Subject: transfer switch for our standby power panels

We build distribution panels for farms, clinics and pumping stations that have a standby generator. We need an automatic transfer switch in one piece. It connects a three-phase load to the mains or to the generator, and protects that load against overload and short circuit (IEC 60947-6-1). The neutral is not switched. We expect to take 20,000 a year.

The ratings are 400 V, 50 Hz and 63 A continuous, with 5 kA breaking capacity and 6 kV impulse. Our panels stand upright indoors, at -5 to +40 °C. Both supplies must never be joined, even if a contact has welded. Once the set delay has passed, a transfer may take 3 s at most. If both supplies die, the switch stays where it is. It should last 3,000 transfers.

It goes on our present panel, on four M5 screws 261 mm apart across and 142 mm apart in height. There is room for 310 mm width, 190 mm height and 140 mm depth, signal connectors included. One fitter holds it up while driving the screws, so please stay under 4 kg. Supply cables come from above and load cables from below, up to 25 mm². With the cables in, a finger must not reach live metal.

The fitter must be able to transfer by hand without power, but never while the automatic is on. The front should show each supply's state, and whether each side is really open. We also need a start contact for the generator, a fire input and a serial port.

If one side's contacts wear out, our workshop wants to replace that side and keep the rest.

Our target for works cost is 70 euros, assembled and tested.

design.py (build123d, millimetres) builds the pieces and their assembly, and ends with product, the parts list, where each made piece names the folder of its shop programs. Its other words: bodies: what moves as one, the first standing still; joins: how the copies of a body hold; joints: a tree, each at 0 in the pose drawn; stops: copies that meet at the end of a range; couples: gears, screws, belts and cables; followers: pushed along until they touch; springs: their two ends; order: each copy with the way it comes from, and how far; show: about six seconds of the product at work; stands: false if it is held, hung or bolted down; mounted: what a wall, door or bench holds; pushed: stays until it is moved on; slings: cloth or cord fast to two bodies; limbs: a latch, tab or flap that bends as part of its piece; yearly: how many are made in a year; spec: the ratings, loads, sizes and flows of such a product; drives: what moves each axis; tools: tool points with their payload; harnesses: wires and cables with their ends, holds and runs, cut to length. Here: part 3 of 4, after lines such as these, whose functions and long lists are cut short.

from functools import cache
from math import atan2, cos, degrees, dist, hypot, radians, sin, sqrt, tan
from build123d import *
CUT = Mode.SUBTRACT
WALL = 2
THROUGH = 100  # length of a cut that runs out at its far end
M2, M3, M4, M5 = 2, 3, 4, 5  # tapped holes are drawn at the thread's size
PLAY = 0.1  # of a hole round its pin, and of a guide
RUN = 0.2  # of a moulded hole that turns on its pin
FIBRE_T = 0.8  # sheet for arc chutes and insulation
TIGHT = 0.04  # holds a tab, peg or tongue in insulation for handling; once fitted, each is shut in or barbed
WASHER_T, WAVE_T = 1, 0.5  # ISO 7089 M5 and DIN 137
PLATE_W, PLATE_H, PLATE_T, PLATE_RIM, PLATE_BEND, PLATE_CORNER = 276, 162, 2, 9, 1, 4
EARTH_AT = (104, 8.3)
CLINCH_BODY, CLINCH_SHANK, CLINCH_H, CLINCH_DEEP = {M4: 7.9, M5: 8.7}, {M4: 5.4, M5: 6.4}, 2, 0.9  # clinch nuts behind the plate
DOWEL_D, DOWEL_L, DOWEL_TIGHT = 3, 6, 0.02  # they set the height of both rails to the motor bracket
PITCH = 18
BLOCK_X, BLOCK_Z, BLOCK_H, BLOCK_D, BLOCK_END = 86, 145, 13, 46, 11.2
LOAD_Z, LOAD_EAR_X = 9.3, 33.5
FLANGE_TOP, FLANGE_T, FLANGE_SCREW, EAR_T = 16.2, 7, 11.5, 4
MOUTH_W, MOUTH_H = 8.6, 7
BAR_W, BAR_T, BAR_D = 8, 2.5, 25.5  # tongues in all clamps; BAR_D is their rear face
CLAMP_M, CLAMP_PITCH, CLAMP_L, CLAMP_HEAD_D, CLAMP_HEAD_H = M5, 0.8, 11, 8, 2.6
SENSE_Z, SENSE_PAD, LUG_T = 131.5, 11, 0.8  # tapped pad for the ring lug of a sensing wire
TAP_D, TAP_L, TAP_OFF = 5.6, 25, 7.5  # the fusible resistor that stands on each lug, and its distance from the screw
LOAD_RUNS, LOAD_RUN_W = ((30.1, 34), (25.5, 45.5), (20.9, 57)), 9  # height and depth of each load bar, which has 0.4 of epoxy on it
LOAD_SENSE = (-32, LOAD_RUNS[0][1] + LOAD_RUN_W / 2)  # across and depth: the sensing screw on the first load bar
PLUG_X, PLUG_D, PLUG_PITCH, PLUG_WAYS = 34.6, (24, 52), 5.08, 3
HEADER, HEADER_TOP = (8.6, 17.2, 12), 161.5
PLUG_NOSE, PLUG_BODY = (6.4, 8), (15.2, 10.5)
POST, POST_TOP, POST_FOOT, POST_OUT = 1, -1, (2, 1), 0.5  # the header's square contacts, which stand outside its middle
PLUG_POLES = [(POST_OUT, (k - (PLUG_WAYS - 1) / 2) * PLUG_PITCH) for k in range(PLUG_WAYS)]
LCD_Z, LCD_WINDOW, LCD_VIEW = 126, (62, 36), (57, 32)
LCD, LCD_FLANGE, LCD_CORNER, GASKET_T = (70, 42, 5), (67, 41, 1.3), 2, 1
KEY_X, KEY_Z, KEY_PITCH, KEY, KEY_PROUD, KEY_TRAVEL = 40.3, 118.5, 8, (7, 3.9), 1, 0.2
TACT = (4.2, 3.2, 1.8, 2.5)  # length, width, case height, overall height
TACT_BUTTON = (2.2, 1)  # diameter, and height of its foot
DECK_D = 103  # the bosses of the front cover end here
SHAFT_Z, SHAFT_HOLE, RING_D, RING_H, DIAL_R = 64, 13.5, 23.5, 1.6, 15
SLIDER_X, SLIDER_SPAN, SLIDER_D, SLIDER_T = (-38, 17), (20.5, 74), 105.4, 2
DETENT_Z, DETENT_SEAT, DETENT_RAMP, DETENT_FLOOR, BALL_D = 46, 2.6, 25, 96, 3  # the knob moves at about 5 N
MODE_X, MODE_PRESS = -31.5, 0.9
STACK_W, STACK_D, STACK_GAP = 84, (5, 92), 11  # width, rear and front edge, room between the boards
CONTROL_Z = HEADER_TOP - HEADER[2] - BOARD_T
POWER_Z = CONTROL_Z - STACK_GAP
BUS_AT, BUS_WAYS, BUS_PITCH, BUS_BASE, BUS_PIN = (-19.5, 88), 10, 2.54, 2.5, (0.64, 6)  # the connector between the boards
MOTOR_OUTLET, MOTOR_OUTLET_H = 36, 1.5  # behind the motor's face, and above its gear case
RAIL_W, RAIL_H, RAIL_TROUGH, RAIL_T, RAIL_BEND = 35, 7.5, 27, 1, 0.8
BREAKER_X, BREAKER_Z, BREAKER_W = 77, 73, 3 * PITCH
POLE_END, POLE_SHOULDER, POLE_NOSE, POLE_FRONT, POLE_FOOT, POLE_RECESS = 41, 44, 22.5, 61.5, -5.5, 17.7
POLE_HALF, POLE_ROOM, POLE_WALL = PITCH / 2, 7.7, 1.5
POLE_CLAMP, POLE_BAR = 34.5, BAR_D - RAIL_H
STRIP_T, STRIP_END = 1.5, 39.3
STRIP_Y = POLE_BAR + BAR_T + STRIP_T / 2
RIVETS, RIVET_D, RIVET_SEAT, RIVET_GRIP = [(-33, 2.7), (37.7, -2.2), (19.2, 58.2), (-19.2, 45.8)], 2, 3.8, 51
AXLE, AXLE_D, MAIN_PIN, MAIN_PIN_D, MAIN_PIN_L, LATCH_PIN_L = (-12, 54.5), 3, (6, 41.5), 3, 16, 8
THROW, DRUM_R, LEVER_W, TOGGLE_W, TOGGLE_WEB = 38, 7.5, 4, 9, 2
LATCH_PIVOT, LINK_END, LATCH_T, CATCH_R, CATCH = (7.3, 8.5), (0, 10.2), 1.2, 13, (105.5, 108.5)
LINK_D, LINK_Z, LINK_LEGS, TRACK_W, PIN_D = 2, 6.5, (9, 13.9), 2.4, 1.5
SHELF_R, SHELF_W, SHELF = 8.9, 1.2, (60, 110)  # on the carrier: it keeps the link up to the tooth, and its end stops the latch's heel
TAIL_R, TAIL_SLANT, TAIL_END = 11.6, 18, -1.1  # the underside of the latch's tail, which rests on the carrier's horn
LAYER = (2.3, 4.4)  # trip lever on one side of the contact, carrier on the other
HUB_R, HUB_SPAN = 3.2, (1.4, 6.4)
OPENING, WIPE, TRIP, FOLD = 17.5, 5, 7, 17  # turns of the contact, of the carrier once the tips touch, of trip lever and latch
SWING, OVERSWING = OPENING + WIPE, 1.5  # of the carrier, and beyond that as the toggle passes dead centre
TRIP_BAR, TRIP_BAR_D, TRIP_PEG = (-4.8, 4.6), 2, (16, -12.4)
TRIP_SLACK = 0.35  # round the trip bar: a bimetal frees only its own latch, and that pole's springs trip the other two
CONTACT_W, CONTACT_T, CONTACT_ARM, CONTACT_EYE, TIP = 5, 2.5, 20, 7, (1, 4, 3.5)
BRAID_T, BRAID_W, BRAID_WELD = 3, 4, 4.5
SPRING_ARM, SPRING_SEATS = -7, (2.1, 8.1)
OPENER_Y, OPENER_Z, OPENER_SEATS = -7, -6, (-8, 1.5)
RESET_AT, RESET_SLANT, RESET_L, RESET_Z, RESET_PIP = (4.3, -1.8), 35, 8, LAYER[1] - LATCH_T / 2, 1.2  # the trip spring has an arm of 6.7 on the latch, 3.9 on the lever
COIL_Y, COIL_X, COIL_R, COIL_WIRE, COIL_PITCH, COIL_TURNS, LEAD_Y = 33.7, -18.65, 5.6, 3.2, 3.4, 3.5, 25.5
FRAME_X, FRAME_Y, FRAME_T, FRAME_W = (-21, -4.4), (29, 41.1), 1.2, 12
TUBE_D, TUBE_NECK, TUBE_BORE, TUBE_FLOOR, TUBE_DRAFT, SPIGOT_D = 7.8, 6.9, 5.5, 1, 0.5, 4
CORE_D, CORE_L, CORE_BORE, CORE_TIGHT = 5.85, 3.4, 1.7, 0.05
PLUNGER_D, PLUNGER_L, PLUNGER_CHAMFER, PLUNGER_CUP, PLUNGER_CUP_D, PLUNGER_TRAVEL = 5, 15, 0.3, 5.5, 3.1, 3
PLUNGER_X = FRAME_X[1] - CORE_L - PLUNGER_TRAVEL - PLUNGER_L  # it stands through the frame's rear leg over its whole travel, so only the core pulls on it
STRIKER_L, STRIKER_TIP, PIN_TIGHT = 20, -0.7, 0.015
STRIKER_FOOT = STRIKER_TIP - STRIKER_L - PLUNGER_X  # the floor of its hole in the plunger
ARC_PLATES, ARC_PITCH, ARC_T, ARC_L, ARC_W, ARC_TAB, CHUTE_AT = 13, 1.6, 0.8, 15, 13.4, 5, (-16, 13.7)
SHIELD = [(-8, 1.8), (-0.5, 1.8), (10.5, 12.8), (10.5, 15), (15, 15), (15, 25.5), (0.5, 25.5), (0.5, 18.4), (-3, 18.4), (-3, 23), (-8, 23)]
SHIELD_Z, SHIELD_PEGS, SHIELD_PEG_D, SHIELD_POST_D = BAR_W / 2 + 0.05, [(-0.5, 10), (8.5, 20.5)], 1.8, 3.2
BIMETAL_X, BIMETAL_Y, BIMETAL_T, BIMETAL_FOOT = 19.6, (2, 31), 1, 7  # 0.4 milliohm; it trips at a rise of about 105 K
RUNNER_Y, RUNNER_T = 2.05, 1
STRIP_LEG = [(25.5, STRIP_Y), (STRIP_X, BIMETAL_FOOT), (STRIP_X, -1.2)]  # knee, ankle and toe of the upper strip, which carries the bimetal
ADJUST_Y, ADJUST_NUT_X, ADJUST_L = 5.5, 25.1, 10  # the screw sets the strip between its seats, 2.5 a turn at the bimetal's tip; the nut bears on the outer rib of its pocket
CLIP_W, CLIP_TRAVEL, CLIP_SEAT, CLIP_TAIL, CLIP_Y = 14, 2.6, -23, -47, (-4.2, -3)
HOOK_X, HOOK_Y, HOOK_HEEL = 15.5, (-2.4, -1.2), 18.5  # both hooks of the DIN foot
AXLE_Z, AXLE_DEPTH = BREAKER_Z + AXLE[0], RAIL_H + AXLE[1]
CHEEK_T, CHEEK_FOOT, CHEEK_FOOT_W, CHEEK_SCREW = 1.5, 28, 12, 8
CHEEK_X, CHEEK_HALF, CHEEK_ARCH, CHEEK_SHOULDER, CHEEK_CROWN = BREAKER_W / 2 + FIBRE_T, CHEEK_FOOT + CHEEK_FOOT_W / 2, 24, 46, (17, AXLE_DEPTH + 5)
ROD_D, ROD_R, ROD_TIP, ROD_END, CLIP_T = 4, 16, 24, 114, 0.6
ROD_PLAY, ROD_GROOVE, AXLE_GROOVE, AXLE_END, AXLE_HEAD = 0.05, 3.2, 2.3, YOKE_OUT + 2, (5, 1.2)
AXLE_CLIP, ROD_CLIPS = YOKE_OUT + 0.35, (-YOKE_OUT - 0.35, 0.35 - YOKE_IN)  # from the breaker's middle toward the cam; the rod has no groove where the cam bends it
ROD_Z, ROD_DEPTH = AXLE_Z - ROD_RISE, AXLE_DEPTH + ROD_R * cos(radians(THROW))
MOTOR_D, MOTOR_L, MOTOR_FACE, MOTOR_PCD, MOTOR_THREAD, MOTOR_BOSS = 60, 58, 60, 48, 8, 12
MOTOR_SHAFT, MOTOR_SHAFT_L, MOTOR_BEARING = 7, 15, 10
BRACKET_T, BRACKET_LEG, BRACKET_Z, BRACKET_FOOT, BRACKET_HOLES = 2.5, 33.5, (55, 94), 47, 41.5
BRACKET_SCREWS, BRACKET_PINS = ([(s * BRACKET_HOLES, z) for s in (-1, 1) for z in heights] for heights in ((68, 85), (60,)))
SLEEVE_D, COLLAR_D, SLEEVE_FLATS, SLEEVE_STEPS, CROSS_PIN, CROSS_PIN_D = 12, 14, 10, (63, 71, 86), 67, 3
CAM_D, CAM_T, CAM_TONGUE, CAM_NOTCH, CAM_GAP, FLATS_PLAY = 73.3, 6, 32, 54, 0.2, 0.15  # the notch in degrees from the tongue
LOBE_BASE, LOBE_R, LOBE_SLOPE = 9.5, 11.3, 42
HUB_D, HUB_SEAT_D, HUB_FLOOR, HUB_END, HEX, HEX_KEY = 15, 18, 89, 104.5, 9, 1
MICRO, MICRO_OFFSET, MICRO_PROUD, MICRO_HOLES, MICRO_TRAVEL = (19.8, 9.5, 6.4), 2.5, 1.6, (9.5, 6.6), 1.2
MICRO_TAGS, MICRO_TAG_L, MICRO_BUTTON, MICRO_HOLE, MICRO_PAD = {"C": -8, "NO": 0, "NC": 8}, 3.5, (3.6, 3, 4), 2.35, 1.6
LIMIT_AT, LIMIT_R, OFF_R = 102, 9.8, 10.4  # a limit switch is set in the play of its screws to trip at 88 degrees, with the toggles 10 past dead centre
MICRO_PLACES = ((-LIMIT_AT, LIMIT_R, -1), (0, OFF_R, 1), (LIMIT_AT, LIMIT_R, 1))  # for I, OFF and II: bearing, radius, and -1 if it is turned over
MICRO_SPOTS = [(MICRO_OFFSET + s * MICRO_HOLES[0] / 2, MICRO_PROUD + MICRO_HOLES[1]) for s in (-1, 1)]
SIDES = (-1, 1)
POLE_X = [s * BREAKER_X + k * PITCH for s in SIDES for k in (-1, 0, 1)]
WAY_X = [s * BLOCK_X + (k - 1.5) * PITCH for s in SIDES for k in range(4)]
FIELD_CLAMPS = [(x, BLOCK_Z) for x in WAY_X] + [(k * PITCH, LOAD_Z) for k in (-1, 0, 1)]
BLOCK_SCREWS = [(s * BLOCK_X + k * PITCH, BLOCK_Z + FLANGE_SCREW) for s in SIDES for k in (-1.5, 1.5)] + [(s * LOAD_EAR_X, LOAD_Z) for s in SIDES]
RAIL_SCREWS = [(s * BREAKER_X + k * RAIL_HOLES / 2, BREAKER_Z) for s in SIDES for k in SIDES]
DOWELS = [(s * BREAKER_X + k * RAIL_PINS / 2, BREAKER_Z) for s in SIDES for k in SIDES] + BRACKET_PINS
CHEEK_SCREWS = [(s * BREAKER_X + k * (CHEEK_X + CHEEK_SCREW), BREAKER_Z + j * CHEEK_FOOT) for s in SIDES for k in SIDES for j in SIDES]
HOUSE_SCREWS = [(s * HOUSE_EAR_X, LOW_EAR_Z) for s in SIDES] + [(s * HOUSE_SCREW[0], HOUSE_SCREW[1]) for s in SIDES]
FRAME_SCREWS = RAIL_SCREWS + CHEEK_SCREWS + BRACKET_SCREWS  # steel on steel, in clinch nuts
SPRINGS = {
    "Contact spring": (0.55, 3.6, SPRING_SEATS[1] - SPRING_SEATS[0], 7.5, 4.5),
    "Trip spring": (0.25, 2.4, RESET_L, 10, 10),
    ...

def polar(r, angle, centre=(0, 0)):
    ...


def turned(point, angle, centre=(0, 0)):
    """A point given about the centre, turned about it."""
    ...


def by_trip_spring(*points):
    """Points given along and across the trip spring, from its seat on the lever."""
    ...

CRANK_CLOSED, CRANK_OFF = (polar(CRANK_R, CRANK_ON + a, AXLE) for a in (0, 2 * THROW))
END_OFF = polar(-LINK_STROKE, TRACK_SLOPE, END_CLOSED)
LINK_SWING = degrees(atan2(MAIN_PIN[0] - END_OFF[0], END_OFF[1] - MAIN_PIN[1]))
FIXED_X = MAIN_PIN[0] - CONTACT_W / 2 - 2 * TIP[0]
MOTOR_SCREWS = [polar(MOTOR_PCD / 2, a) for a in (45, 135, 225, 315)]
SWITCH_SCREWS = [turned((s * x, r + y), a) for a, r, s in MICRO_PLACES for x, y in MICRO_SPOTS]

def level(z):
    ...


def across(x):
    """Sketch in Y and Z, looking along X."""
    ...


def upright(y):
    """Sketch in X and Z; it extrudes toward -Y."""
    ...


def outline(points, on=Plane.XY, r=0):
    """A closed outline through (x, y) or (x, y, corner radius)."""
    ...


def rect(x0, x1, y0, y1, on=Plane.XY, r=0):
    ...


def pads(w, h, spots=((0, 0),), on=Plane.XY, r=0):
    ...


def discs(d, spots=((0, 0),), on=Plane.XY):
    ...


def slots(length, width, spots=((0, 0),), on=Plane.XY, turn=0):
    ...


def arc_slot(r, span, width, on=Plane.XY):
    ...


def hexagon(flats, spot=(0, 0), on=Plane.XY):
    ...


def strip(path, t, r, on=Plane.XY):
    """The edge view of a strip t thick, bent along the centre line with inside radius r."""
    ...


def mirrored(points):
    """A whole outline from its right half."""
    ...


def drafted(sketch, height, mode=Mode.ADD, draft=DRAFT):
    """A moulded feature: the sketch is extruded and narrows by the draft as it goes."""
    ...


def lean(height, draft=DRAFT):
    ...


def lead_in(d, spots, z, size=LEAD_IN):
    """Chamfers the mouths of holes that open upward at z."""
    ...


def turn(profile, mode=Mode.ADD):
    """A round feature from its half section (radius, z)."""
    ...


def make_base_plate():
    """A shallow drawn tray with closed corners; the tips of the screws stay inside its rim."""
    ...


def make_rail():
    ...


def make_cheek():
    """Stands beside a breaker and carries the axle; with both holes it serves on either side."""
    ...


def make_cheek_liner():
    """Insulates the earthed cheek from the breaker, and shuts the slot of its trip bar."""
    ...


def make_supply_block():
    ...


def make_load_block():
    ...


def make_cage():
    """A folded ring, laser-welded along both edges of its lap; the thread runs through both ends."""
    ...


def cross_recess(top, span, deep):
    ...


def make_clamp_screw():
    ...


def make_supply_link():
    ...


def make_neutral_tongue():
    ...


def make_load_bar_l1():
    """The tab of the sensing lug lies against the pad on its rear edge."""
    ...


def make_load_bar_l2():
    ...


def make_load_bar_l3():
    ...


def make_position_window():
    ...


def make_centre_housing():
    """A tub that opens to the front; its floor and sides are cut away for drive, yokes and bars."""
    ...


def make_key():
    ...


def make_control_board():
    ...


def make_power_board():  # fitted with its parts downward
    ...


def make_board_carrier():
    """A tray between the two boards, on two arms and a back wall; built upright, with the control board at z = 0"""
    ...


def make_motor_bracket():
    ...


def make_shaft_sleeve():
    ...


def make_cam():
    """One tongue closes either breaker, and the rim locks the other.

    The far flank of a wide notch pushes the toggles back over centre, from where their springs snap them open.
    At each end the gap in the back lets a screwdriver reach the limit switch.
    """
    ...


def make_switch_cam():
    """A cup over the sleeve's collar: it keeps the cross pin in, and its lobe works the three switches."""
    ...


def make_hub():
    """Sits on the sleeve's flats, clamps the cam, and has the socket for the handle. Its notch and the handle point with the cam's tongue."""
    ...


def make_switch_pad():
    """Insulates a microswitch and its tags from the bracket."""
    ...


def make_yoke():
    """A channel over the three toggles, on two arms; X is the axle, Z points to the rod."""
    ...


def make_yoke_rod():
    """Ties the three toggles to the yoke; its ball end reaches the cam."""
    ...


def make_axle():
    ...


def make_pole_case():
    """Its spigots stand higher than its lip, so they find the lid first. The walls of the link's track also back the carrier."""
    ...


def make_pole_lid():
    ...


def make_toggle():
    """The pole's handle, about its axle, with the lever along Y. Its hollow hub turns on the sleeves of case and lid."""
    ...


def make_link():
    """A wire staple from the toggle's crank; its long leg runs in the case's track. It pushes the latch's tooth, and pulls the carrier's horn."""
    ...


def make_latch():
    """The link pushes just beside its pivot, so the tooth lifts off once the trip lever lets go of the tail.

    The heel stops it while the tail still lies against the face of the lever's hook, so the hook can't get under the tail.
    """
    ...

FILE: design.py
def make_contact_carrier():
    """Swings on the main pin; it bears the latch, closes the contact through its spring and lifts it off by a lug.

    The link pulls it open by the horn at the end of its slot. Horn, spine and lug bear the motor's stall torque,
    so a welded contact is torn off, or keeps the yoke from OFF.
    """
    near, far, seat = -LAYER[0], -LAYER[1], SPRING_SEATS[1] - 0.03
    plate = [(-3.4, 0), (-8.4, -10.2), (-8.7, -12.8), (-6, -14.5), (-2, -14.8, 2), (8.9, -11), (9.8, -4.5), (9.6, 10.6, 2), (3, 14, 8), (-5, 13.4, 2), (-7.4, 9.6, 1.5), (-3.4, 5.7)]
    cup = [(0.8, -2.5), (0.8, -1.6), (0, -1.6), (0, 1.6), (0.8, 1.6), (0.8, 2.5), (-1.3, 2.5), (-1.3, -2.5)]  # for the opening spring
    abutment = [(seat + x, SPRING_ARM + y, *r) for y, x, *r in mirrored([(1.95, 0), (1.95, -0.8), (2.85, -0.8), (2.85, 1.4, 1.2)])]  # for the contact spring
    face, lug_y, lug_back, root_r = 0.02 - CONTACT_W / 2, (-14.7, -11.2), -7.3, 0.8
    lug = [(face, lug_y[0]), (face, lug_y[1]), (lug_back, lug_y[1], 0.5), (lug_back, -13.3, 0.5), (-4.6, lug_y[0], 0.5)]
    horn = (TAIL_END, 1.8, SHELF_R - SHELF_W, TAIL_R + 0.03)
    spine = [(-0.6, 3.9), (-0.6, 6.9), (7, 6.9), (7, 8.6), (-0.6, 10), (-0.6, 13.3), (-4.8, 13.1, 1.8), (-6.6, 9.6, 1.5), (-3.2, 5.9), (-3.2, 2.9)]  # ties horn, hub and post
    back_ribs = [[(-6.8, -12.2), (6, -10.6)], [(-1.3, 2), (-1.3, 6.4)]]
    post_d, post_top, abutment_top, cup_h, rib_t, slot_w = 3.7, LAYER[1] - LATCH_T - PLAY / 2, 2, 2.9, 2, LINK_D + 0.6
    slot = (90 - SWING - OVERSWING, 90 + LINK_SWING - SWING - 0.8)
    open_frame = level(near).rotated((0, 0, -WIPE))
    with BuildPart() as part:
        extrude(outline(plate, level(far), 0.6), near - far)
        drafted(outline(lug, open_frame), CONTACT_T / 2 - near)
        fillet(part.edges().sort_by_distance(open_frame.from_local_coords((face, sum(lug_y) / 2)))[0], root_r)
        drafted(outline(spine, level(near), 0.5), abutment_top - near)
        drafted(rect(*horn, level(near).rotated((0, 0, TAIL_SLANT))), LAYER[1] - near)
        drafted(arc_slot(SHELF_R - SHELF_W / 2, SHELF, SHELF_W, level(near)), LAYER[1] - near)
        drafted(arc_slot(SHELF_R + slot_w / 2, slot, slot_w + 2 * lean(LAYER[1] - near), level(LAYER[1])), far - LAYER[1], CUT)
        drafted(discs(2 * HUB_R, on=level(near)), -HUB_SPAN[0] - near)
        drafted(discs(2 * HUB_R, on=level(near)), -HUB_SPAN[1] - near)
        for rib in back_ribs:
            drafted(strip(rib, rib_t, 0, level(far)), -HUB_SPAN[1] - far)
        drafted(discs(post_d, [LATCH_PIVOT], level(near)), post_top - near)
        drafted(outline(abutment, open_frame), abutment_top - near)
        drafted(outline([turned((OPENER_SEATS[1] - x, OPENER_Y + y), -SWING) for x, y in cup], level(far)), -cup_h)
        extrude(discs(MAIN_PIN_D + RUN), POLE_HALF, both=True, mode=CUT)
        extrude(discs(PIN_D - PIN_TIGHT, [LATCH_PIVOT]), POLE_HALF, both=True, mode=CUT)
    return part.part


def trip_spring_pip(grow, on):
    half = RESET_PIP / 2 + grow
    return outline(by_trip_spring((0, -half), (RESET_PIP + grow, -half, 0.4), (RESET_PIP + grow, half, 0.4), (0, half)), on)


def make_trip_lever():
    """Hooks the latch. The striker hits its paddle and the bimetal pushes its peg; its web shuts the contact spring in."""
    (near, far), bar_hole, under = LAYER, TRIP_BAR_D + TRIP_SLACK, CATCH_R + 0.02
    paddle, web, toe, sole, eye_d, peg_d, peg_end, seat_half, hook_t = -6, 7.5, TRIP_PEG[0] + 1.3, -14.1, 4.6, 2, -2, 1.6, 1.1
    beak_h, beak_lean, beak_back = 2.9, 8.8, 5.4
    leg = [(-2.6, -1), (paddle, -5.6), (paddle, -10.2), (-1.5, sole, 1), (toe, sole, 1), (toe, -11.2, 1), (web, -11.2, 0.6), (web, -5, 0.6)]
    seat = by_trip_spring((0, -seat_half), (0, seat_half))
    stem = [(-0.5, 2.4), (-5.1, 7.3, 1), (-5.1, 9.8, 3)]
    beak = [(*polar(under + beak_h, CATCH[0] - beak_lean), 0.3), (*polar(under + beak_h - 0.3, CATCH[0] - beak_back), 0.5)]  # its face follows the swing of the latch's tail
    hook = [polar(under, CATCH[1] + 0.1), polar(under, CATCH[0]), *beak, (*polar(under + hook_t, CATCH[1] + 12), 1.5), (-7.1, 4.6)]
    hammer = [(paddle, -6), (paddle, -9.8), *(turned((-CONTACT_W / 2, y), -WIPE - TRIP) for y in (-10.4, -6.6))]
    with BuildPart() as part:
        extrude(outline(leg + seat + stem + hook, level(near)), far - near)
        extrude(discs(eye_d, [TRIP_BAR], level(near)), far - near)
        extrude(trip_spring_pip(0, level(far)), -RESET_PIP)
        drafted(discs(2 * HUB_R, on=level(near)), HUB_SPAN[0] - near)
        drafted(discs(2 * HUB_R, on=level(near)), HUB_SPAN[1] - near)
        drafted(outline(hammer, level(near)), -near - CONTACT_T / 2)
        drafted(discs(peg_d, [TRIP_PEG], level(near)), peg_end - near)
        extrude(discs(MAIN_PIN_D + RUN), POLE_HALF, mode=CUT)
        extrude(discs(bar_hole, [TRIP_BAR]), POLE_HALF, mode=CUT)
        lead_in(bar_hole, [TRIP_BAR], far)
    return part.part


def make_trip_bar():
    """Couples the trip levers of three poles; the cheeks' liners keep it in."""
    end_play = 0.3
    with BuildPart() as part:
        extrude(discs(TRIP_BAR_D), (BREAKER_W - end_play) / 2, both=True)
    return part.part


def make_moving_contact():
    """The braid is welded on the shoulder beside its eye, where it moves least."""
    edge, end, seat = CONTACT_W / 2, -CONTACT_ARM - TIP[1], SPRING_SEATS[0]
    horn, corner, seat_half, notch_half, back = 1.7, 1, 1.95, 2.1, edge + 0.8
    notch = [(edge, SPRING_ARM - 4), (back, SPRING_ARM - 3.2), (back, SPRING_ARM - notch_half), (seat, SPRING_ARM - seat_half),
             (seat, SPRING_ARM + seat_half), (back, SPRING_ARM + notch_half)]
    shoulder = [(*turned((BRAID_WELD + corner, CONTACT_EYE / 2), -OPENING), corner), turned((0, CONTACT_EYE / 2), -OPENING)]
    with BuildPart() as part:
        extrude(outline([(-edge, 0), (-edge, end + horn), (0, end, corner), (edge, end, corner), *notch, *shoulder]), CONTACT_T / 2, both=True)
        extrude(discs(CONTACT_EYE), CONTACT_T / 2, both=True)
        extrude(discs(MAIN_PIN_D + PLAY), CONTACT_T, both=True, mode=CUT)
    return part.part


def make_contact_tip():
    with BuildPart() as part:
        extrude(pads(TIP[1], TIP[2], on=across(0), r=0.5), TIP[0])
    return part.part


def make_fixed_tip():
    """Of another alloy than the moving tip, so that the two don't weld."""
    return make_contact_tip()


def bent_strip(path, t=STRIP_T, r=STRIP_T, width=BAR_W):
    with BuildPart() as part:
        extrude(strip(path, t, r), width / 2, both=True)
    return part.part


def lead_fork(x, side):
    """A fork on a strip's edge; the coil's lead stands in it and is welded half way round."""
    under = upright(LEAD_Y - STRIP_T / 2)
    extrude(outline([(x + u, side * z, r) for u, z, r in mirrored([(COIL_WIRE, 0, 0), (COIL_WIRE, COIL_R + COIL_WIRE / 2, 0.5)])], under), -STRIP_T)
    extrude(slots(3 * COIL_WIRE, COIL_WIRE, [(x, side * (COIL_R + COIL_WIRE))], under, 90), -STRIP_T, mode=CUT)


def make_fixed_contact():
    """Its tail takes the coil's lead; its horn leans away from the runner, and draws the arc out to the chute's last plate."""
    lead, face, knee, horn_end, bend = COIL_X + COIL_TURNS * COIL_PITCH, FIXED_X - STRIP_T / 2, 13, (-7.3, 23.3), 1.2
    with BuildPart() as part:
        add(bent_strip([(lead - COIL_WIRE, LEAD_Y), (face, LEAD_Y), (face, knee), horn_end], r=bend))
        lead_fork(lead, -1)
    return part.part


def make_lower_strip():
    joggle = (-28, -25)
    with BuildPart() as part:
        add(bent_strip([(-STRIP_END, STRIP_Y), (joggle[0], STRIP_Y), (joggle[1], LEAD_Y), (COIL_X + COIL_WIRE, LEAD_Y)]))
        lead_fork(COIL_X, 1)
    return part.part


def make_upper_strip():
    return bent_strip([(STRIP_END, STRIP_Y), *STRIP_LEG])


def make_arc_runner():
    """Takes the arc from the moving contact on its crest and leads it down behind the chute."""
    tail, ramp, crest_x, crest_y, foot = -23, -2, (11, 15.5), 15, BIMETAL_X - RUNNER_T / 2
    return bent_strip([(tail, RUNNER_Y), (ramp, RUNNER_Y), *((x, crest_y) for x in crest_x), (foot, BIMETAL_FOOT), (foot, BIMETAL_Y[0])], RUNNER_T, RUNNER_T)


def make_bimetal():
    """As wide as the strips; the trip lever's leg passes the notch at its tip."""
    (foot, tip), half, neck = BIMETAL_Y, BAR_W / 2, BIMETAL_Y[1] - BRAID_WELD
    with BuildPart() as part:
        extrude(outline([(foot, -half), (tip, -half), (tip, BRAID_W / 2), (neck, BRAID_W / 2), (neck - 2, half), (foot, half)], across(0), 0.5), BIMETAL_T)
    return part.part


def make_braid():
    """A loop round the contact spring, with 22 free between its welds; closing brings them 1.5 nearer."""
    top, leg, loop, bend = MAIN_PIN[1] + (CONTACT_EYE + BRAID_T) / 2, BIMETAL_X - BRAID_T / 2, (18.3, 20.3, 35.3), 2.5
    return bent_strip([(MAIN_PIN[0], top), (loop[0], top), loop[1:], (leg, BIMETAL_Y[1] + 1.2), (leg, BIMETAL_Y[1] - BRAID_WELD)], BRAID_T, bend, BRAID_W)


def make_trip_coil():
    """Heavy wire about X; both leads run to the rear, into the forks of the strips."""
    halves, drop, length = round(2 * COIL_TURNS), LEAD_Y - STRIP_T / 2 - COIL_Y, COIL_TURNS * COIL_PITCH
    with BuildPart() as part:
        with BuildLine():
            Line((0, drop, COIL_R), (0, 0, COIL_R))
            for k in range(halves):
                x, s = k * COIL_PITCH / 2, (-1) ** k
                ThreePointArc((x, 0, s * COIL_R), (x + COIL_PITCH / 4, s * hypot(COIL_R, COIL_PITCH / 4), 0), (x + COIL_PITCH / 2, 0, -s * COIL_R))
            Line((length, 0, -COIL_R), (length, drop, -COIL_R))
        sweep(discs(COIL_WIRE, [(0, COIL_R)], upright(drop)))
    return part.part


def make_coil_frame():
    """Its rear fork takes the tube's neck with the plunger in it, its front fork the core's spigot."""
    bend, fork_l = 0.8, 12
    low, high, web = FRAME_X[0] - FRAME_T / 2, FRAME_X[1] + FRAME_T / 2, FRAME_Y[1] + FRAME_T / 2
    with BuildPart() as part:
        extrude(strip([(low, FRAME_Y[0]), (low, web), (high, web), (high, FRAME_Y[0])], FRAME_T, bend), FRAME_W / 2, both=True)
        for leg, fork in ((low, TUBE_NECK), (high, SPIGOT_D)):
            extrude(slots(fork_l + fork, fork, [(COIL_Y - fork_l / 2, 0)], across(leg)), FRAME_T, both=True, mode=CUT)
    return part.part


def make_coil_tube():
    length, floor = FRAME_X[1] - FRAME_X[0], PLUNGER_X - FRAME_X[0]
    with BuildPart() as part:
        drafted(discs(TUBE_D, on=level(length)), -length, draft=TUBE_DRAFT)
        drafted(discs(TUBE_NECK), floor - TUBE_FLOOR, draft=TUBE_DRAFT)
        extrude(discs(CORE_D - CORE_TIGHT, on=level(length)), -CORE_L, mode=CUT)
        drafted(discs(TUBE_BORE, on=level(length - CORE_L)), floor + CORE_L - length, CUT, TUBE_DRAFT)
    return part.part


def make_coil_core():
    with BuildPart() as part:
        extrude(discs(CORE_D), -CORE_L)
        extrude(discs(SPIGOT_D), FRAME_T)
        extrude(discs(CORE_BORE), CORE_L, both=True, mode=CUT)
    return part.part


def make_plunger():
    with BuildPart() as part:
        extrude(discs(PLUNGER_D), PLUNGER_L)
        chamfer(part.edges().group_by(Axis.Z)[0], PLUNGER_CHAMFER)
        extrude(discs(PLUNGER_CUP_D, on=level(PLUNGER_L)), -PLUNGER_CUP, mode=CUT)
        extrude(discs(PIN_D - PIN_TIGHT, on=level(STRIKER_FOOT)), PLUNGER_L, mode=CUT)
    return part.part


def make_arc_plate():
    """Flat, with its notch toward +Y."""
    notch_half, notch_root, corner = 3.6, 0, 0.5
    side, end, tab = ARC_W / 2, ARC_L / 2, ARC_W / 2 + FIBRE_T + PLAY
    profile = mirrored([(side, -end, corner), (side, -ARC_TAB / 2), (tab, -ARC_TAB / 2), (tab, ARC_TAB / 2), (side, ARC_TAB / 2), (side, end, corner),
                        (notch_half, end, corner), (0, notch_root, 0.6)])
    with BuildPart() as part:
        extrude(outline(profile), ARC_T / 2, both=True)
    return part.part


def make_chute_cheek():
    width, length = 11, ARC_PLATES * ARC_PITCH + 1
    with BuildPart() as part:
        extrude(pads(width, length, r=0.5), FIBRE_T / 2, both=True)
        with GridLocations(0, ARC_PITCH, 1, ARC_PLATES):
            Box(ARC_TAB - TIGHT, ARC_T, FIBRE_T, mode=CUT)
    return part.part


def make_arc_shield():
    """Two of them narrow the way from the contacts to the chute; the gas that they give off drives the arc on."""
    with BuildPart() as part:
        extrude(outline(SHIELD, r=0.5), FIBRE_T / 2, both=True)
        extrude(discs(SHIELD_PEG_D - TIGHT, SHIELD_PEGS), FIBRE_T, both=True, mode=CUT)
    return part.part


def make_rail_clip():
    """The sprung catch of the DIN foot, with a trough for its spring and an eye for a screwdriver."""
    block_top, lug_l, lug_top, pocket, pocket_deep = -0.3, 1.5, -1.5, (1.4, CLIP_W - 2.4), 2.6
    rib, rib_h, rib_x, rib_z, eye, eye_x = (6, 1), 2, CLIP_SEAT - 2.5, 1.9, (2, 4.6), CLIP_TAIL + 2.8
    shoulder, lug, (back, face) = -POLE_RECESS - POLE_WALL - 0.04, POLE_WALL - POLE_END + CLIP_TRAVEL + 0.04, CLIP_Y
    section = [(CLIP_TAIL, back), (-POLE_RECESS, back), (-HOOK_X, HOOK_Y[0]), (-HOOK_X, HOOK_Y[1]), (shoulder, HOOK_Y[1]), (shoulder, block_top), (CLIP_SEAT, block_top),
               (CLIP_SEAT, face), (lug + lug_l, face), (lug + lug_l, lug_top), (lug, lug_top), (lug, face), (CLIP_TAIL, face)]
    with BuildPart() as part:
        extrude(outline(section), CLIP_W / 2, both=True)
        drafted(pads(*pocket, [((CLIP_SEAT + shoulder) / 2, 0)], upright(back)), -pocket_deep, CUT)
        drafted(pads(*rib, [(rib_x, s * rib_z) for s in SIDES], upright(face)), -rib_h)
        extrude(pads(*eye, [(eye_x, 0)], upright(0), 0.4), THROUGH, mode=CUT)
    return part.part


def make_spring(name):
    wire, outer, fitted = SPRINGS[name][:3]
    with BuildPart() as part:
        extrude(discs(outer), fitted)
        extrude(discs(outer - 2 * wire), fitted, mode=CUT)
    return part.part


# ---------------------------------------------------------------- bought parts
PAN_HEADS = {M2: (4, 1.6), 2.9: (5.5, 2.4), M3: (5.6, 2.4), M4: (8, 3.1), M5: (9.5, 3.7)}  # ISO 7045, ISO 7049
WASHERS = {M3: (3.2, 7), M5: (5.3, 10)}  # ISO 7089, DIN 137
NUTS = {M3: (5.5, 2.4)}  # ISO 4032
E_CLIPS = {AXLE_GROOVE: 6, ROD_GROOVE: 7}  # DIN 6799


def make_screw(d, length):
    head, high = PAN_HEADS[d]
    tip, point = (0.3, 0.8 * d) if d % 1 else (0.39 * d, 0.12 * d)
    with BuildPart() as part:
        turn([(0, -length), (tip, -length), (d / 2, point - length), (d / 2, 0), (head / 2, 0), (head / 2, high, 0.62 * high), (0, high)])
        cross_recess(high, 1.1 * d, 0.7 * high)
    return part.part


def make_pin(d, length):
    with BuildPart() as part:
        extrude(discs(d), length)
        chamfer(part.edges().filter_by(GeomType.CIRCLE), d / 10)
    return part.part


def make_e_clip(groove):
    outer = E_CLIPS[groove]
    with BuildPart() as part:
        extrude(discs(outer), CLIP_T)
        extrude(discs(groove), CLIP_T, mode=CUT)
        extrude(outline(mirrored([(0.36 * groove, 0), (0.6 * groove, outer)])), CLIP_T, mode=CUT)
    return part.part


def make_rivet():
    r, head, high = RIVET_D / 2, 0.875 * RIVET_D, 0.6 * RIVET_D
    with BuildPart() as part:
        turn([(0, high), (head, high, 1.1), (head, 0), (r, 0), (r, -RIVET_GRIP), (head, -RIVET_GRIP), (head, -RIVET_GRIP - high, 1.1), (0, -RIVET_GRIP - high)])
    return part.part


def make_washer(d, thickness):
    bore, outside = WASHERS[d]
    with BuildPart() as part:
        extrude(discs(outside), thickness)
        extrude(discs(bore), thickness, mode=CUT)
    return part.part


def make_clinch_nut(d):
    with BuildPart() as part:
        extrude(discs(CLINCH_BODY[d]), CLINCH_H)
        extrude(discs(CLINCH_SHANK[d]), -CLINCH_DEEP)
        extrude(discs(d), CLINCH_H, both=True, mode=CUT)
    return part.part


def make_calibration_screw():
    point_d, point_l, key, key_deep = 2.3, 0.4, 1.5, 2
    with BuildPart() as part:
        turn([(0, 0), (M3 / 2, 0), (M3 / 2, point_l - ADJUST_L), (point_d / 2, -ADJUST_L), (0, -ADJUST_L)])
        extrude(hexagon(key), -key_deep, mode=CUT)
    return part.part


def make_nut(d):
    flats, high = NUTS[d]
    with BuildPart() as part:
        extrude(hexagon(flats), high)
        extrude(discs(d), high, mode=CUT)
    return part.part


def make_grooved_pin(length):  # without the ridges, 0.13 over size, that grip beside its grooves
    groove = 0.3
    with BuildPart() as part:
        add(make_pin(PIN_D, length))
        extrude(discs(groove, [polar(PIN_D / 2, a) for a in (30, 150, 270)]), length / 2, mode=CUT)
    return part.part


def make_tap_resistor():
    """Holds a fault in the control wiring to 5 A, and opens. About the screw of its lug, whose tab hooks over the pad's edge so that it can't turn."""
    ring, barrel, lead, body, r = 6, 1.7, 0.8, (7, TAP_L - 2), TAP_D / 2
    tab_x, tab_w, tab_l = -(SENSE_PAD + LUG_T) / 2 - PLAY, 4, 2
    with BuildPart() as resistor:
        turn([(0, 0), (barrel, 0), (barrel, body[0]), (r, body[0], 1), (r, body[1], 1), (lead, body[1]), (lead, TAP_L), (0, TAP_L)])
    with BuildPart() as part:
        extrude(discs(ring), LUG_T)
        extrude(rect(-barrel + PLAY, barrel - PLAY, -TAP_OFF, 0), LUG_T)
        extrude(strip([(0, LUG_T / 2), (tab_x, LUG_T / 2), (tab_x, -tab_l)], LUG_T, PLAY, upright(0)), tab_w / 2, both=True)
        with Locations((0, -TAP_OFF)):
            add(resistor.part)
        extrude(discs(WASHERS[M3][0]), LUG_T, mode=CUT)
    return part.part


def make_detent_ball():
    with BuildPart() as part:
        Sphere(BALL_D / 2)
    return part.part


def make_gearmotor():
    r, can, gear_case, boss_h, outlet = MOTOR_D / 2, MOTOR_D / 2 - 1, 22, 2.5, (10, 7)
    with BuildPart() as part:
        turn([(0, -MOTOR_L), (can, -MOTOR_L, 2), (can, -gear_case), (r, -gear_case), (r, 0, 1), (MOTOR_BOSS / 2, 0), (MOTOR_BOSS / 2, boss_h), (0, boss_h)])
        extrude(discs(MOTOR_SHAFT + 0.02, on=level(-MOTOR_BEARING)), THROUGH, mode=CUT)
        extrude(discs(M4, MOTOR_SCREWS), -MOTOR_THREAD, mode=CUT)
        extrude(pads(*outlet, [(0, -MOTOR_OUTLET)], upright(r + MOTOR_OUTLET_H), 1), 2 * WALL)  # for the leads
    return part.part


def make_motor_shaft():
    with BuildPart() as part:
        extrude(discs(MOTOR_SHAFT - 0.03, on=level(-MOTOR_BEARING)), MOTOR_SHAFT_L + MOTOR_BEARING)
        chamfer(part.edges().group_by(Axis.Z)[-1], 0.5)
        extrude(discs(CROSS_PIN_D, [(0, CROSS_PIN - MOTOR_FACE)], across(0)), MOTOR_SHAFT, both=True, mode=CUT)
    return part.part


def make_microswitch():
    """About the free tip of its button, which points to -Y."""
    tag, (width, thick, length) = (0.5, 2), MICRO_BUTTON
    with BuildPart() as part:
        extrude(pads(MICRO[0], MICRO[1], [(MICRO_OFFSET, MICRO_PROUD + MICRO[1] / 2)], r=0.5), MICRO[2])
        extrude(discs(MICRO_HOLE, MICRO_SPOTS), MICRO[2], mode=CUT)
        extrude(pads(width + PLAY, thick + PLAY, [(0, MICRO[2] / 2)], upright(length + MICRO_TRAVEL)), THROUGH, mode=CUT)
        extrude(pads(*tag, [(MICRO_OFFSET + x, MICRO[2] / 2) for x in MICRO_TAGS.values()], upright(MICRO_PROUD + MICRO[1])), -MICRO_TAG_L)
    return part.part


def make_switch_button():
    width, thick, length = MICRO_BUTTON
    with BuildPart() as part:
        extrude(outline(mirrored([(width / 2, 0, width / 2), (width / 2, length)]), level(MICRO[2] / 2)), thick / 2, both=True)
    return part.part


def make_key_switch():
    with BuildPart() as part:
        extrude(pads(*TACT[:2]), TACT[2])
        extrude(discs(TACT_BUTTON[0] + PLAY, on=level(TACT_BUTTON[1] - KEY_TRAVEL)), THROUGH, mode=CUT)
    return part.part


def make_key_button():
    with BuildPart() as part:
        extrude(discs(TACT_BUTTON[0], on=level(TACT_BUTTON[1])), TACT[3] - TACT_BUTTON[1])
    return part.part


def make_display():
    sunk = 0.4
    with BuildPart() as part:
        extrude(pads(*LCD[:2]), LCD[2])
        extrude(pads(*LCD_VIEW, on=level(LCD[2])), -sunk, mode=CUT)
    return part.part


def bus_pins(size, on):
    return pads(size, size, [((k - (BUS_WAYS - 1) / 2) * BUS_PITCH, s * BUS_PITCH / 2) for k in range(BUS_WAYS) for s in SIDES], on)


def make_bus_header():
    with BuildPart() as part:
        extrude(pads(BUS_WAYS * BUS_PITCH, 2 * BUS_PITCH), BUS_BASE)
        extrude(bus_pins(BUS_PIN[0], level(BUS_BASE)), BUS_PIN[1])
    return part.part


def make_bus_socket():
    with BuildPart() as part:
        extrude(pads(BUS_WAYS * BUS_PITCH + 0.4, 2 * BUS_PITCH), STACK_GAP - BUS_BASE)
        extrude(bus_pins(BUS_PIN[0], Plane.XY), BUS_PIN[1] + 0.5, mode=CUT)
    return part.part


def make_header_contact():  # without its solder tail
    with BuildPart() as part:
        extrude(pads(POST, POST, on=level(-HEADER[2])), HEADER[2] + POST_TOP)
        extrude(pads(POST_FOOT[0], POST_FOOT[0], on=level(-HEADER[2])), POST_FOOT[1])
    return part.part


def make_signal_header():
    contact, catch, catch_z = make_header_contact(), (4.2, 2), -3
    with BuildPart() as part:
        extrude(pads(*HEADER[:2]), -HEADER[2])
        extrude(pads(PLUG_NOSE[0] + PLAY, PLUG_WAYS * PLUG_PITCH + PLAY), -PLUG_NOSE[1], mode=CUT)
        extrude(pads(*catch, [(0, catch_z)], across(0)), -HEADER[0], mode=CUT)
        with Locations(*PLUG_POLES):
            add(contact, mode=CUT)
    return part.part

def make_signal_plug():
    """Wires go in from above; the clamp screws face outward, to +X."""
    entry, entry_x, entry_deep, barb_w = (4.6, 3.4), 1.5, 7, 4
    well_d, well_deep, screw_z, screw_slot, slot_deep = 3.8, 3, 5, (0.6, 3.2), 0.7
    inner, high, nose = -PLUG_NOSE[0] / 2 - 0.9, PLUG_BODY[1], PLUG_NOSE[0] / 2
    outer, ways = inner + PLUG_BODY[0], [y for _, y in PLUG_POLES]
    section = [(-nose, -PLUG_NOSE[1]), (nose, -PLUG_NOSE[1]), (nose, 0), (nose + 1, 0), (nose + 1, 0.5), (outer, 0.5, 0.4), (outer, high - 1.5, 0.5),
               (outer - 1.5, high - 0.7), (inner + 1, high - 0.7), (inner + 0.8, high), (inner, high), (inner, 0), (-nose, 0)]
    barb = [(-nose, -2.05), (-nose - 0.5, -2.05), (-nose, -3.8)]
    with BuildPart() as part:
        extrude(outline(section, upright(0)), PLUG_WAYS * PLUG_PITCH / 2, both=True)
        extrude(outline(barb, upright(0)), barb_w / 2, both=True)
        extrude(pads(*entry, [(entry_x, y) for y in ways], level(high)), -entry_deep, mode=CUT)
        extrude(discs(well_d, [(y, screw_z) for y in ways], across(outer)), -well_deep, mode=CUT)
        extrude(pads(*screw_slot, [(y, screw_z) for y in ways], across(outer)), -well_deep - slot_deep, mode=CUT)
        extrude(pads(POST, POST, PLUG_POLES), -PLUG_NOSE[1], mode=CUT)
    return part.part


# ---------------------------------------------------------------- places
def at(x, z, depth, angle=0):
    """A piece that lies on its back, seen from the front."""
    return Pos(x, -depth, z) * Rot(90, 0, 0) * Rot(0, 0, angle)


def in_pole(x, spot=(0, 0), side=0, angle=0):
    return Plane((x, -RAIL_H, BREAKER_Z), (0, 0, 1), (1, 0, 0)).location * Pos(*spot, side) * Rot(0, 0, angle)


def in_poles(piece, spot=(0, 0), side=0, angle=0, lie=Rot(0, 0, 0)):
    return [in_pole(x, spot, side, angle) * lie * piece for x in POLE_X]


def pole_point(x, spot, side=0):
    return [x + side, -RAIL_H - spot[1], BREAKER_Z + spot[0]]


def on_deck(above, thickness):
    """The places of the three switches round the shaft, or of their pads."""
    middle = MOTOR_FACE + BRACKET_T + above + thickness / 2
    return [at(0, SHAFT_Z, middle, a) * Pos(0, r) * Rot(0, 90 - 90 * s, 0) * Pos(0, 0, -thickness / 2) for a, r, s in MICRO_PLACES]


ENDWISE = Rot(0, 90, 0)
POLE_CLAMPS = [(x, BREAKER_Z + s * POLE_CLAMP) for x in POLE_X for s in SIDES]
CHEEKS = [at(s * BREAKER_X + k * CHEEK_X, BREAKER_Z, 0, 90 - 90 * k) for s in SIDES for k in SIDES]
SWITCH_PADS, SHAFT_SWITCHES = on_deck(0, MICRO_PAD), on_deck(MICRO_PAD, MICRO[2])
MODE_SWITCH = at(MODE_X, SLIDER_SPAN[1] - MODE_PRESS, DECK_D)
PLUGS = [Pos(s * PLUG_X, -d, HEADER_TOP) * Rot(0, 0, 90 - 90 * s) for s in SIDES for d in PLUG_D]
SPRING_FOOT, SPRING_HEAD = (turned((x, SPRING_ARM), OPENING, MAIN_PIN) for x in SPRING_SEATS)
OPENER_FOOT, OPENER_HEAD = (turned((x, OPENER_Y), 0, MAIN_PIN) for x in OPENER_SEATS)
RESET_FOOT, RESET_HEAD = (turned(seat, SWING, MAIN_PIN) for seat in by_trip_spring((0, 0), (RESET_L, 0)))
PIVOT_OFF = turned(LATCH_PIVOT, SWING, MAIN_PIN)
BUTTONS_IN = (0, LOBE_R - OFF_R - 0.02, 0, MODE_PRESS)
PLUNGER_SEAT = (PLUNGER_X + PLUNGER_L - PLUNGER_CUP, COIL_Y)
LOAD_LUG = (LOAD_SENSE[0], -LOAD_SENSE[1], LOAD_RUNS[0][0] + BAR_T / 2)
LUGS = [*(at(x, SENSE_Z, BAR_D + BAR_T) for x in WAY_X), Pos(LOAD_LUG) * Rot(0, 0, -90)]
CLIP_SPRING_FOOT = (CLIP_SEAT - SPRINGS["Clip spring"][2], -1.6)

if __name__ == "__main__":
    rail, cheek, supply_block, cage, clamp_screw = make_rail(), make_cheek(), make_supply_block(), make_cage(), make_clamp_screw()
    supply_link, neutral_tongue, position_window, key = make_supply_link(), make_neutral_tongue(), make_position_window(), make_key()
    yoke, yoke_rod, axle, switch_pad, rail_clip = make_yoke(), make_yoke_rod(), make_axle(), make_switch_pad(), make_rail_clip()
    tip, arc_plate, chute_cheek, trip_bar, rivet = make_contact_tip(), make_arc_plate(), make_chute_cheek(), make_trip_bar(), make_rivet()
    microswitch, switch_button, key_switch, key_button = make_microswitch(), make_switch_button(), make_key_switch(), make_key_button()
    header, plug, rod_clip, axle_clip = make_signal_header(), make_signal_plug(), make_e_clip(ROD_GROOVE), make_e_clip(AXLE_GROOVE)
    m4x6, m4x8, m3x5, m2x10, tapping = (make_screw(*size) for size in ((M4, 6), (M4, 8), (M3, 5), (M2, 10), (2.9, 8)))
    clip_spring, frame_nut, dowel, tap_resistor = make_spring("Clip spring"), make_clinch_nut(M4), make_pin(DOWEL_D, DOWEL_L), make_tap_resistor()
    liner, arc_shield, wave_washer, header_contact = make_cheek_liner(), make_arc_shield(), make_washer(M3, WAVE_T), make_header_contact()
    link_angle = degrees(atan2(END_OFF[1] - CRANK_OFF[1], END_OFF[0] - CRANK_OFF[0]))
    assembly = Compound(children=[
        at(0, 0, 0) * make_base_plate(),  # Base plate-1
        at(*EARTH_AT, 0) * make_washer(M5, WASHER_T),  # Earth washer-1
        at(*EARTH_AT, WASHER_T) * make_washer(M5, WAVE_T),  # Earth lock washer-1
        at(*EARTH_AT, WASHER_T + WAVE_T) * make_screw(M5, 8),  # Earth screw-1
        at(*EARTH_AT, -PLATE_T) * Rot(180, 0, 0) * make_clinch_nut(M5),  # Earth nut-1
        *[at(*spot, -PLATE_T) * Rot(180, 0, 0) * frame_nut for spot in FRAME_SCREWS],  # Frame nut
        *[at(*spot, -PLATE_T) * dowel for spot in DOWELS],  # Dowel
        *[at(s * BREAKER_X, BREAKER_Z, 0) * rail for s in SIDES],  # Rail
        *[at(*spot, RAIL_T) * m4x6 for spot in RAIL_SCREWS],  # Rail screw
        *[place * cheek for place in CHEEKS],  # Cheek
        *[place * liner for place in CHEEKS],  # Cheek liner
        *[at(*spot, CHEEK_T) * m4x6 for spot in CHEEK_SCREWS],  # Cheek screw
        *[at(s * BLOCK_X, BLOCK_Z, 0) * supply_block for s in SIDES],  # Supply block
        at(0, LOAD_Z, 0, 180) * make_load_block(),  # Load block-1
        *[at(*spot, EAR_T) * m4x8 for spot in BLOCK_SCREWS],  # Block screw
        *[at(*spot, BAR_D) * cage for spot in POLE_CLAMPS],  # Cage
        *[at(*spot, BAR_D - MOUTH_H) * cage for spot in FIELD_CLAMPS],  # Cage
        *[at(*spot, BAR_D + BAR_T + STRIP_T + CLAMP_L) * clamp_screw for spot in POLE_CLAMPS],  # Clamp screw
        *[at(*spot, BAR_D + BAR_T + CLAMP_L) * clamp_screw for spot in FIELD_CLAMPS],  # Clamp screw
        *[at(x, SENSE_Z, BAR_D) * supply_link for x in POLE_X],  # Supply link
        *[at(x, SENSE_Z, BAR_D) * neutral_tongue for x in (WAY_X[0], WAY_X[-1])],  # Neutral tongue
        *[place * tap_resistor for place in LUGS],  # Tap resistor
        *[place * Pos(0, 0, LUG_T) * wave_washer for place in LUGS],  # Sensing washer
        *[place * Pos(0, 0, LUG_T + WAVE_T) * m3x5 for place in LUGS],  # Sensing screw
        at(-PITCH, 0, 0) * make_load_bar_l1(),  # Load bar L1-1
        at(0, 0, 0) * make_load_bar_l2(),  # Load bar L2-1
        at(PITCH, 0, 0) * make_load_bar_l3(),  # Load bar L3-1
        *in_poles(make_pole_case()),  # Pole case
        *in_poles(make_pole_lid()),  # Pole lid
        *in_poles(make_toggle(), AXLE, 0, THROW),  # Toggle
        *in_poles(make_link(), CRANK_OFF, LINK_Z, link_angle),  # Link
        *in_poles(make_pin(MAIN_PIN_D, MAIN_PIN_L), MAIN_PIN, -MAIN_PIN_L / 2),  # Main pin
        *in_poles(make_contact_carrier(), MAIN_PIN, 0, SWING),  # Contact carrier
        *in_poles(make_grooved_pin(LATCH_PIN_L), PIVOT_OFF, LAYER[1] - LATCH_PIN_L),  # Latch pin
        *in_poles(make_latch(), MAIN_PIN, LAYER[1] - LATCH_T, SWING),  # Latch
        *in_poles(make_trip_lever(), MAIN_PIN, 0, SWING),  # Trip lever
        *in_poles(make_moving_contact(), MAIN_PIN, 0, OPENING),  # Moving contact
        *in_poles(tip, turned((-CONTACT_W / 2 - TIP[0], -CONTACT_ARM), OPENING, MAIN_PIN), 0, OPENING),  # Contact tip
        *in_poles(make_fixed_tip(), (FIXED_X, MAIN_PIN[1] - CONTACT_ARM)),  # Fixed tip
        *in_poles(make_fixed_contact()),  # Fixed contact
        *in_poles(make_lower_strip()),  # Lower strip
        *in_poles(make_upper_strip()),  # Upper strip
        *in_poles(make_arc_runner()),  # Arc runner
        *in_poles(make_bimetal(), (BIMETAL_X, 0)),  # Bimetal
        *in_poles(make_braid()),  # Braid
        *in_poles(make_nut(M3), (ADJUST_NUT_X, ADJUST_Y), lie=ENDWISE),  # Calibration nut
        *in_poles(make_calibration_screw(), (BIMETAL_X + BIMETAL_T + STRIP_T + ADJUST_L, ADJUST_Y), lie=ENDWISE),  # Calibration screw
        *in_poles(make_trip_coil(), (COIL_X, COIL_Y)),  # Trip coil
        *in_poles(make_coil_frame()),  # Coil frame
        *in_poles(make_coil_tube(), (FRAME_X[0], COIL_Y), lie=ENDWISE),  # Coil tube
        *in_poles(make_coil_core(), (FRAME_X[1], COIL_Y), lie=ENDWISE),  # Coil core
        *in_poles(make_plunger(), (PLUNGER_X, COIL_Y), lie=ENDWISE),  # Plunger
        *in_poles(make_grooved_pin(STRIKER_L), (STRIKER_TIP - STRIKER_L, COIL_Y), lie=ENDWISE),  # Striker
        *in_poles(make_spring("Plunger spring"), PLUNGER_SEAT, lie=ENDWISE),  # Plunger spring
        *in_poles(make_spring("Contact spring"), SPRING_FOOT, 0, OPENING, ENDWISE),  # Contact spring
        *in_poles(make_spring("Trip spring"), RESET_FOOT, RESET_Z, SWING + RESET_SLANT, ENDWISE),  # Trip spring
        *in_poles(make_spring("Opening spring"), OPENER_FOOT, OPENER_Z, 0, ENDWISE),  # Opening spring
        *[at(x, BREAKER_Z + CHUTE_AT[0], RAIL_H + CHUTE_AT[1] + (k - ARC_PLATES // 2) * ARC_PITCH) * arc_plate for x in POLE_X for k in range(ARC_PLATES)],  # Arc plate
        *[in_pole(x, CHUTE_AT, s * (ARC_W + FIBRE_T) / 2) * chute_cheek for x in POLE_X for s in SIDES],  # Chute cheek
        *[in_pole(x, side=s * (SHIELD_Z + FIBRE_T / 2)) * arc_shield for x in POLE_X for s in SIDES],  # Arc shield
        *[in_pole(s * BREAKER_X, turned(TRIP_BAR, SWING, MAIN_PIN)) * trip_bar for s in SIDES],  # Trip bar
        *[in_pole(s * BREAKER_X) * rail_clip for s in SIDES],  # Rail clip
        *[in_pole(s * BREAKER_X, CLIP_SPRING_FOOT) * ENDWISE * clip_spring for s in SIDES],  # Clip spring
        *[in_pole(s * BREAKER_X, spot, RIVET_GRIP / 2) * rivet for s in SIDES for spot in RIVETS],  # Rivet
        *[Pos(s * BREAKER_X, -AXLE_DEPTH, AXLE_Z) * Rot(0, -90 * s, 0) * axle for s in SIDES],  # Axle
        *[in_pole(s * BREAKER_X, AXLE, -s * AXLE_CLIP - CLIP_T / 2) * axle_clip for s in SIDES],  # Axle clip
        *[at(s * BREAKER_X, AXLE_Z, AXLE_DEPTH) * Rot(THROW, 0, 0) * yoke for s in SIDES],  # Yoke
        *[Pos(s * BREAKER_X, -ROD_DEPTH, ROD_Z) * Rot(0, -90 * s, 0) * yoke_rod for s in SIDES],  # Yoke rod
        *[in_pole(s * BREAKER_X, turned((0, ROD_R), THROW, AXLE), -s * z - CLIP_T / 2, 90 + THROW) * rod_clip for s in SIDES for z in ROD_CLIPS],  # Rod clip
        at(0, SHAFT_Z, 0) * make_motor_bracket(),  # Motor bracket-1
        *[at(*spot, BRACKET_T) * m4x8 for spot in BRACKET_SCREWS],  # Bracket screw
        at(0, SHAFT_Z, MOTOR_FACE) * make_gearmotor(),  # Gearmotor-1
        at(0, SHAFT_Z, MOTOR_FACE) * make_motor_shaft(),  # Motor shaft-1
        *[at(x, SHAFT_Z + z, MOTOR_FACE + BRACKET_T) * m4x8 for x, z in MOTOR_SCREWS],  # Motor screw
        at(0, SHAFT_Z, SLEEVE_STEPS[0]) * make_shaft_sleeve(),  # Shaft sleeve-1
        Pos(-COLLAR_D / 2, -CROSS_PIN, SHAFT_Z) * ENDWISE * make_pin(CROSS_PIN_D, COLLAR_D),  # Cross pin-1
        at(0, SHAFT_Z, SLEEVE_STEPS[0]) * make_switch_cam(),  # Switch cam-1
        at(0, SHAFT_Z, CAM_D) * make_cam(),  # Cam-1
        at(0, SHAFT_Z, CAM_D + CAM_T) * make_hub(),  # Hub-1
        at(0, SHAFT_Z, HUB_FLOOR) * make_screw(M3, 8),  # Hub screw-1
        *[place * switch_pad for place in SWITCH_PADS],  # Switch pad
        *[place * microswitch for place in (*SHAFT_SWITCHES, MODE_SWITCH)],  # Microswitch
        *[place * Pos(0, way) * switch_button for place, way in zip((*SHAFT_SWITCHES, MODE_SWITCH), BUTTONS_IN)],  # Switch button
        *[at(x, SHAFT_Z + z, MOTOR_FACE + BRACKET_T + MICRO_PAD + MICRO[2]) * m2x10 for x, z in SWITCH_SCREWS],  # Switch screw
        at(0, 0, 0) * make_centre_housing(),  # Centre housing-1
        *[at(*spot, EAR_T) * m4x8 for spot in HOUSE_SCREWS],  # Housing screw
        Pos(0, 0, CONTROL_Z) * make_board_carrier(),  # Board carrier-1
        Pos(0, 0, CONTROL_Z) * make_control_board(),  # Control board-1
        Pos(0, 0, POWER_Z) * Rot(180, 0, 0) * make_power_board(),  # Power board-1
        Pos(BUS_AT[0], -BUS_AT[1], POWER_Z) * make_bus_header(),  # Bus header-1
        Pos(BUS_AT[0], -BUS_AT[1], POWER_Z + BUS_BASE) * make_bus_socket(),  # Bus socket-1
